**Hand-over after visit: gas panel builder for chip-making tools**

The customer builds panels that feed high purity gas to process tools. Valves, filters and flow controllers must come out for service, so each needs a joint that reopens. They want the weld-on half of a metal gasket face seal joint: a gland with a 1/2 in face that welds to 1/4 in tube. They need 20,000 a year.

**It must fit**
- Tube 6.35 mm outside, 0.89 mm wall, welded end to end without filler. The weld head needs 16 mm of straight, clear tube size on our side.
- Annealed stainless gasket, 19.8 mm outside, 11.2 mm hole, 0.7 mm thick. Some come in a retainer that clips over an 18.8 mm diameter.
- The opposing half, which seals on a 14.5 mm circle around a 10.2 mm bore.
- Their nut: 7/8-14 UNF, thread minor diameter 20.26 mm at least, rear bore 15.5 mm, 22.4 mm long. It pushes on a face 4.8 mm behind the sealing line and is turned 1/8 turn past finger tight. Fitters want it slid back far enough to clip a retainer on, without it hanging over the weld stub.

**Targets**
- 200 bar at clean room temperature; vacuum between gases.
- Dry nitrogen, argon, hydrogen, silane and chlorine.
- Baked at 150 °C, under vacuum or purge.
- Helium leak no more than 1e-8 std cm³/s.
- Surfaces touching gas no rougher than Ra 0.4 µm.
- No more than 1.2 cm³ of gas held inside, with no pockets: every change of gas means a purge.
- No longer than 52 mm from sealing line to weld.
- Factory cost under 12 euros.

The maker is a small precision machine shop. It has no face-grooving tools and no burnishing tools, and won't buy any for this job.

**Design reasoning**

## What the joint asks of the gland

I measure lengths from the sealing line, z = 0, towards the weld. Three loads matter.

- **Clamping.** An eighth of a turn on a 14-per-inch thread closes the joint by 25.4 / 14 / 8 = 0.23 mm. Most of that becomes a dent of about 0.1 mm in each side of the gasket. I estimate the clamp load at 15 to 21 kN, still to be tested.
- **Pressure on the joint.** At 200 bar the gas pushes the halves apart with π/4 × 14.5² × 20 MPa = 3.3 kN, well below the clamp load.
- **Pressure in the stub.** This is the thinnest wall, and the weld anneals it. I use a cold design pressure of 296 bar, about one and a half times the target.

## One piece or two, and what steel

| Option | For | Against |
|---|---|---|
| One piece cut from bar | No internal joint; sound metal throughout | About 146 g of 22 mm bar per gland, most of it chips |
| Turned head with a tube welded in | Saves about 57 g of bar | 20,000 extra welds in the gas path, each to be made, polished and leak tested |
| Cast or sintered blank | Less metal to cut | Pores can leak and open up under polishing |
| Headed blank | Less metal to cut | Every face still has to be cut, and dies must be paid for |
| Nickel-chromium-molybdenum alloy bar | Better if the gas turns wet | Several times the price per kilo on 146 g, against a 12 euro aim; the gases are dry |
| Plated cheaper steel | Cheaper bar | The weld burns the plating, and repeated baking can lift it |

I choose one piece of stainless steel 316L. Vacuum arc remelted bar has few inclusions to spoil the polish, and even sulphur, close to the tube's, keeps the weld steady.

The bar is cold drawn to a yield strength of at least 450 MPa. If its bore edge is broken by 0.2 mm, the nut bears on a ring from 15.9 to 19.2 mm diameter, an area of 91 mm². At 21 kN that is 231 MPa, which would yield annealed 316L at about 170 MPa. The sealing ring must also be harder than the annealed gasket.

## A round bead that dents the gasket

The opposing half fixes the 14.5 mm circle. I give the bead a 0.8 mm radius and let it stand 0.6 mm proud. After a 0.1 mm dent the flat lands are still 0.5 mm clear of the gasket, so all the force stays on the bead.

A sharp ridge would bite at lower load but is easily nicked. A flat ring would spread the load and need far more of it.

The nut pushes at a mean diameter of 17.55 mm and the bead answers at 14.5 mm, a lever of only about 1.5 mm. The head is therefore mainly pressed, with little bending.

## Getting the gas from 10.2 mm down to 4.57 mm

The opposing bore is 10.2 mm and the tube's is 4.57 mm. The change of size can sit in several places.

| Passage | Gas held, to the bead's crest | Verdict |
|---|---|---|
| 10.2 mm through head and shank, narrowing near the stub | More than 2 cm³ | Over the 1.2 cm³ limit |
| 4.57 mm right up to the face | Least | Leaves a wide, shallow pocket around the gasket's hole |
| 4.57 mm with a flat-bottomed counterbore | Small | Its corner holds gas |
| 4.57 mm with a 90° cone at the mouth | About 0.9 cm³ | Chosen |

The cone is 2.8 mm deep and ends 1.4 mm ahead of the collar's back, so the metal behind the collar stays thick. The mouth is 10.2 mm across, and the gasket's edge lies 0.5 mm back from it. A flat land about 1.2 mm wide separates the mouth from the bead's root.

## Room for the nut, then room for the weld head

**Collar.** At 20.2 mm it just passes the nut's thread, with 0.03 mm a side at the tightest. This gives the widest seat for the nut. A 0.5 mm chamfer at the back leads the thread over it. The collar is 1.6 mm thick, and the 18.8 mm nose backs it almost to the edge of the nut's seat.

**Shank.** At 15.2 mm it centres the nut's 15.5 mm bore with 0.3 mm of play. It ends at z = 26.65 mm. With the 22.4 mm nut drawn back level with that end, the nut's mouth is at 4.25 mm. The nose ends at 3.2 mm, so all of it is bare for the retainer, and the nut doesn't hang over the stub.

**Relief.** Between collar and shank I cut a groove 1 mm long, down to 14.4 mm. Without it, the shank's 0.2 mm root radius would reach out to 15.6 mm, and a nut with a sharp 15.5 mm bore edge would ride on the radius instead of its seat. In the groove the radius ends at 14.8 mm, clear of the nut even when its bore rests against the shank.

**Stub.** It is 19.05 mm long, of which 18.85 mm is straight. The weld head takes 16 mm, leaving 2.85 mm for refacing a bad end. A stub twice as long, to allow several rewelds, would make the gland 64.75 mm long, over the 52 mm limit.

The stub's end is left square and sharp, because a chamfer would take away metal that the weld needs.

## Does the stub hold?

With radii of 3.175 and 2.285 mm, the von Mises stress at the bore is √3 × p × 3.175² / (3.175² − 2.285²) = 3.59 p. That is 72 MPa at 200 bar and 106 MPa at 296 bar, against 170 MPa for annealed metal at the weld.

Derating the 296 bar for temperature gives these service limits: 249 bar up to 37 °C, 210 bar up to 93 °C and 169 bar up to 204 °C.

## Cutting it without a face-grooving tool

| Stage of the gland (316L) | Process | What it asks of the shape |
|---|---|---|
| Weld end | Turned from 22 mm bar | Diameters rise towards the bar's collet, except at the relief, which an ordinary outside grooving insert cuts; 0.2 mm inside corners suit the tool's nose |
| Bore | Drilled 4.3 mm, 25 mm deep from each end; reamed 4.53 mm; honed to 4.57 mm | Each drilling stays under six diameters deep |
| Seal end | Parted off, gripped on the shank, turned | A plain cylinder to grip |
| Bead | Both flanks turned with one insert, then polished along the circle | A proud, round crest |
| Whole gland | Electropolished and passivated | An open bore for the cathode |

A face-grooving tool would cut the bead in one pass, but the shop has none. Instead, one insert on one offset cuts the inner flank, then the outer flank beyond the axis with the spindle reversed. An error in Z moves both flanks alike. An error of 0.02 mm in X changes the crest's height by 0.02² / (2 × 0.8), less than 0.001 mm. Polishing runs along the circle, so its marks don't cross the seal.

The bar, caps and bags are bought in. Nut and gasket are the customer's.

## From bag to tight joint

The gland is washed, dried, capped and bagged.

1. Slide the nut on from the stub end; it can't pass the collar.
2. Put a vented cap on the bead, clamp the stub and the squared tube in the weld head, purge and weld.
3. Uncap the bead, draw the nut back and fit a new gasket.
4. Run the nut up finger tight, then turn it 1/8 turn further while a second wrench holds the mate.
5. Leak test with helium.

## Targets against the result

| Target | Verdict |
|---|---|
| Tube, gasket, retainer, opposing half | Met: 6.35 × 0.89 mm stub, 14.5 mm bead, 10.2 mm mouth, 18.8 mm nose |
| Nut | Met on seat, shank and draw-back; the relief clears even a sharp bore edge. The 20.2 mm collar passes the 20.26 mm thread at its nominal size; its drawing still needs a tolerance that keeps it below the thread |
| 16 mm clear for the weld head | Met: 18.85 mm |
| 200 bar, and vacuum between gases | Met in the gland's wall: 72 against 170 MPa; the seal is to be tested at pressure and under vacuum |
| Listed gases | Met while they are dry; wet chlorine would attack 316L |
| Bake at 150 °C | Met by the material: bare steel, designed for 200 °C; tightness afterwards to be tested |
| Leak of 1e-8 std cm³/s | To be tested |
| Ra 0.4 µm | To be tested; the process aims at 0.25 µm |
| 1.2 cm³ of gas, no pockets | Volume met: about 0.9 cm³. No pockets: missed. Bore and cone have none, but a gap 0.5 mm wide and about 1.3 mm deep stays between land and gasket; how well it purges is to be tested. A proud bead can't avoid this gap, because it seals at 14.5 mm and the gasket reaches in to 11.2 mm. The gland's face isn't released until the gap purges clean and the customer accepts it. The model still has this gap |
| 52 mm long | Met: 45.7 mm |
| Under 12 euros | Not costed; 316L, one piece and ordinary inserts serve it, but bar, machining and polishing must be priced before release |
| 20,000 a year | Not shown; the shop's cycle times must first be worked out and set against its free machine hours |

Three weak spots stay open. Nothing stops the nut being overtightened, since only the angle turned sets the squeeze; the customer must tell us how fitters will check that angle. A scratched bead can't be repaired, so the gland is cut off and replaced; the customer has yet to say whether that suits them. The collar's 0.03 mm clearance leaves no room for a burr or a dented thread, so the maker must check every collar for burrs, and the customer must be asked to check the nuts.

design.py (build123d, millimetres) builds the pieces and their assembly, and ends with product, the parts list, where each made piece names the folder of its shop programs. Its other words: order: each copy with the way it comes from, and how far; stands: false if it is held, hung or bolted down; part_of: the larger machine; yearly: how many are made in a year; spec: the ratings, loads, sizes and flows of such a product.

FILE: design.py
"""Long butt weld gland of a metal gasket face seal joint: 1/2 in face, 1/4 in tube."""
from math import sqrt

from build123d import *


LENGTH = 45.7  # from the bead's crest to the weld end
ROOT_R = 0.2  # inside corners
EDGE_BREAK = 0.1  # edges that the nut slides over

# Weld end: tube 1/4 x 0.035 in (ASTM A269), left square and sharp for an orbital weld
STUB_D = 6.35
STUB_L = 19.05
BORE_D = 4.57

# Shank and head: face seal 1/2
SHANK_D = 15.2  # slides in the nut's 15.5 bore
RELIEF_D = 14.4  # keeps the root radius clear of the nut's bore edge
RELIEF_L = 1
HEAD_L = 4.8  # from the crest to the collar's back, on which the nut bears
COLLAR_D = 20.2  # passes the female nut's 7/8-14 UNF thread
COLLAR_T = 1.6
COLLAR_CHAMFER = 0.5
NOSE_D = 18.8  # takes the gasket's retainer
NOSE_CHAMFER = 0.4  # leads the retainer on

# Seal: face seal 1/2, on a gasket of 19.8 x 11.2
BEAD_D = 14.5  # crest circle
BEAD_R = 0.8  # round section
BEAD_H = 0.6  # proud of the land
MOUTH_D = 10.2  # the bore of a face seal 1/2, with a flat land between it and the bead
MOUTH_ANGLE = 90  # cone from the mouth down to the tube's bore

BEAD_W = 2 * sqrt(BEAD_R**2 - (BEAD_R - BEAD_H) ** 2)  # width at its foot
COLLAR_Z = HEAD_L - COLLAR_T
SHANK_Z = HEAD_L + RELIEF_L
STEP_Z = LENGTH - STUB_L
AXIS_HEIGHT = COLLAR_D / 2

RATED_BAR = 296
DERATING = {37: 0.84, 93: 0.71, 204: 0.57}  # of 316L, up to each temperature in C
WORKING_BAR = {celsius: round(RATED_BAR * factor) for celsius, factor in DERATING.items()}
BAR_YIELD = 450  # MPa at least: the bead must be harder than the annealed gasket


def rim(part, d, z):
    """The circular edge of diameter d at height z."""
    return min(part.edges().filter_by(GeomType.CIRCLE),
               key=lambda edge: abs(edge.radius - d / 2) + abs(edge.arc_center.Z - z))


def make_gland():
    """The axis is Z, with the bead's crest at z = 0."""
    steps = [(NOSE_D, BEAD_H, COLLAR_Z), (COLLAR_D, COLLAR_Z, HEAD_L),
             (RELIEF_D, HEAD_L, SHANK_Z), (SHANK_D, SHANK_Z, STEP_Z), (STUB_D, STEP_Z, LENGTH)]
    with BuildPart() as gland:
        # Nose, collar, shank and stub
        with BuildSketch(Plane.XZ):
            for d, start, end in steps:
                with Locations((0, start)):
                    Rectangle(d / 2, end - start, align=Align.MIN)
        revolve(axis=Axis.Z)

        # Sealing bead
        with Locations((0, 0, BEAD_R)):
            Torus(BEAD_D / 2, BEAD_R)

        # Through bore with its coned mouth
        with Locations(Plane((0, 0, BEAD_H), x_dir=(1, 0, 0), z_dir=(0, 0, -1))):
            CounterSinkHole(BORE_D / 2, MOUTH_D / 2, counter_sink_angle=MOUTH_ANGLE)

        # Edges
        chamfer(rim(gland, COLLAR_D, HEAD_L), COLLAR_CHAMFER)
        chamfer(rim(gland, NOSE_D, BEAD_H), NOSE_CHAMFER)
        chamfer([rim(gland, SHANK_D, STEP_Z), rim(gland, SHANK_D, SHANK_Z),
                 rim(gland, COLLAR_D, COLLAR_Z)], EDGE_BREAK)
        fillet([rim(gland, STUB_D, STEP_Z), rim(gland, RELIEF_D, SHANK_Z),
                rim(gland, RELIEF_D, HEAD_L), rim(gland, NOSE_D, COLLAR_Z),
                rim(gland, BEAD_D + BEAD_W, BEAD_H), rim(gland, BEAD_D - BEAD_W, BEAD_H)], ROOT_R)
    return gland.part


if __name__ == "__main__":
    assembly = Compound(children=[
        Location((0, 0, AXIS_HEIGHT), (0, 90, 0)) * make_gland(),  # Gland-1
    ])

product = {
    "name": "Face seal gland, long, 1/2 in face to 1/4 in tube butt weld",
    "yearly": 20000,
    "pieces": {"Gland": {"folder": "gland", "material": "stainless steel 316L", "finish": "polished stainless steel"}},
    "order": [{"put": ["Gland-1"]}],
    "stands": False,  # held by its weld and by the joint's nut
    "part_of": "high purity gas line",
    "spec": {
        "size": [LENGTH, COLLAR_D, COLLAR_D],
        "grams": 39,
        "mates": [["Gland-1", "face seal 1/2 gland", [0, 0, AXIS_HEIGHT], [-1, 0, 0]],  # takes a male or a female nut
                  ["Gland-1", "tube 6.35", [LENGTH, 0, AXIS_HEIGHT], [1, 0, 0]]],  # a butt weld to such tube
        "vacuum": ["Gland-1"],
        "mbar": 1e-9,
        "bake_c": 200,  # under vacuum or purge
        "wetted": ["Gland-1"],
        "meets": ["N2", "Ar", "H2", "SiH4", "Cl2"],  # dry gases only
        "bar": RATED_BAR,
        "working_bar_up_to_c": WORKING_BAR,  # the limits in service
        "loads": [{"in": "Gland-1", "bar": RATED_BAR}],
        "flows": [{"of": "nitrogen", "bar": RATED_BAR, "bore": 4.5,
                   "in": [LENGTH - 1, 0, AXIS_HEIGHT], "out": [1, 0, AXIS_HEIGHT]}],
    },
}
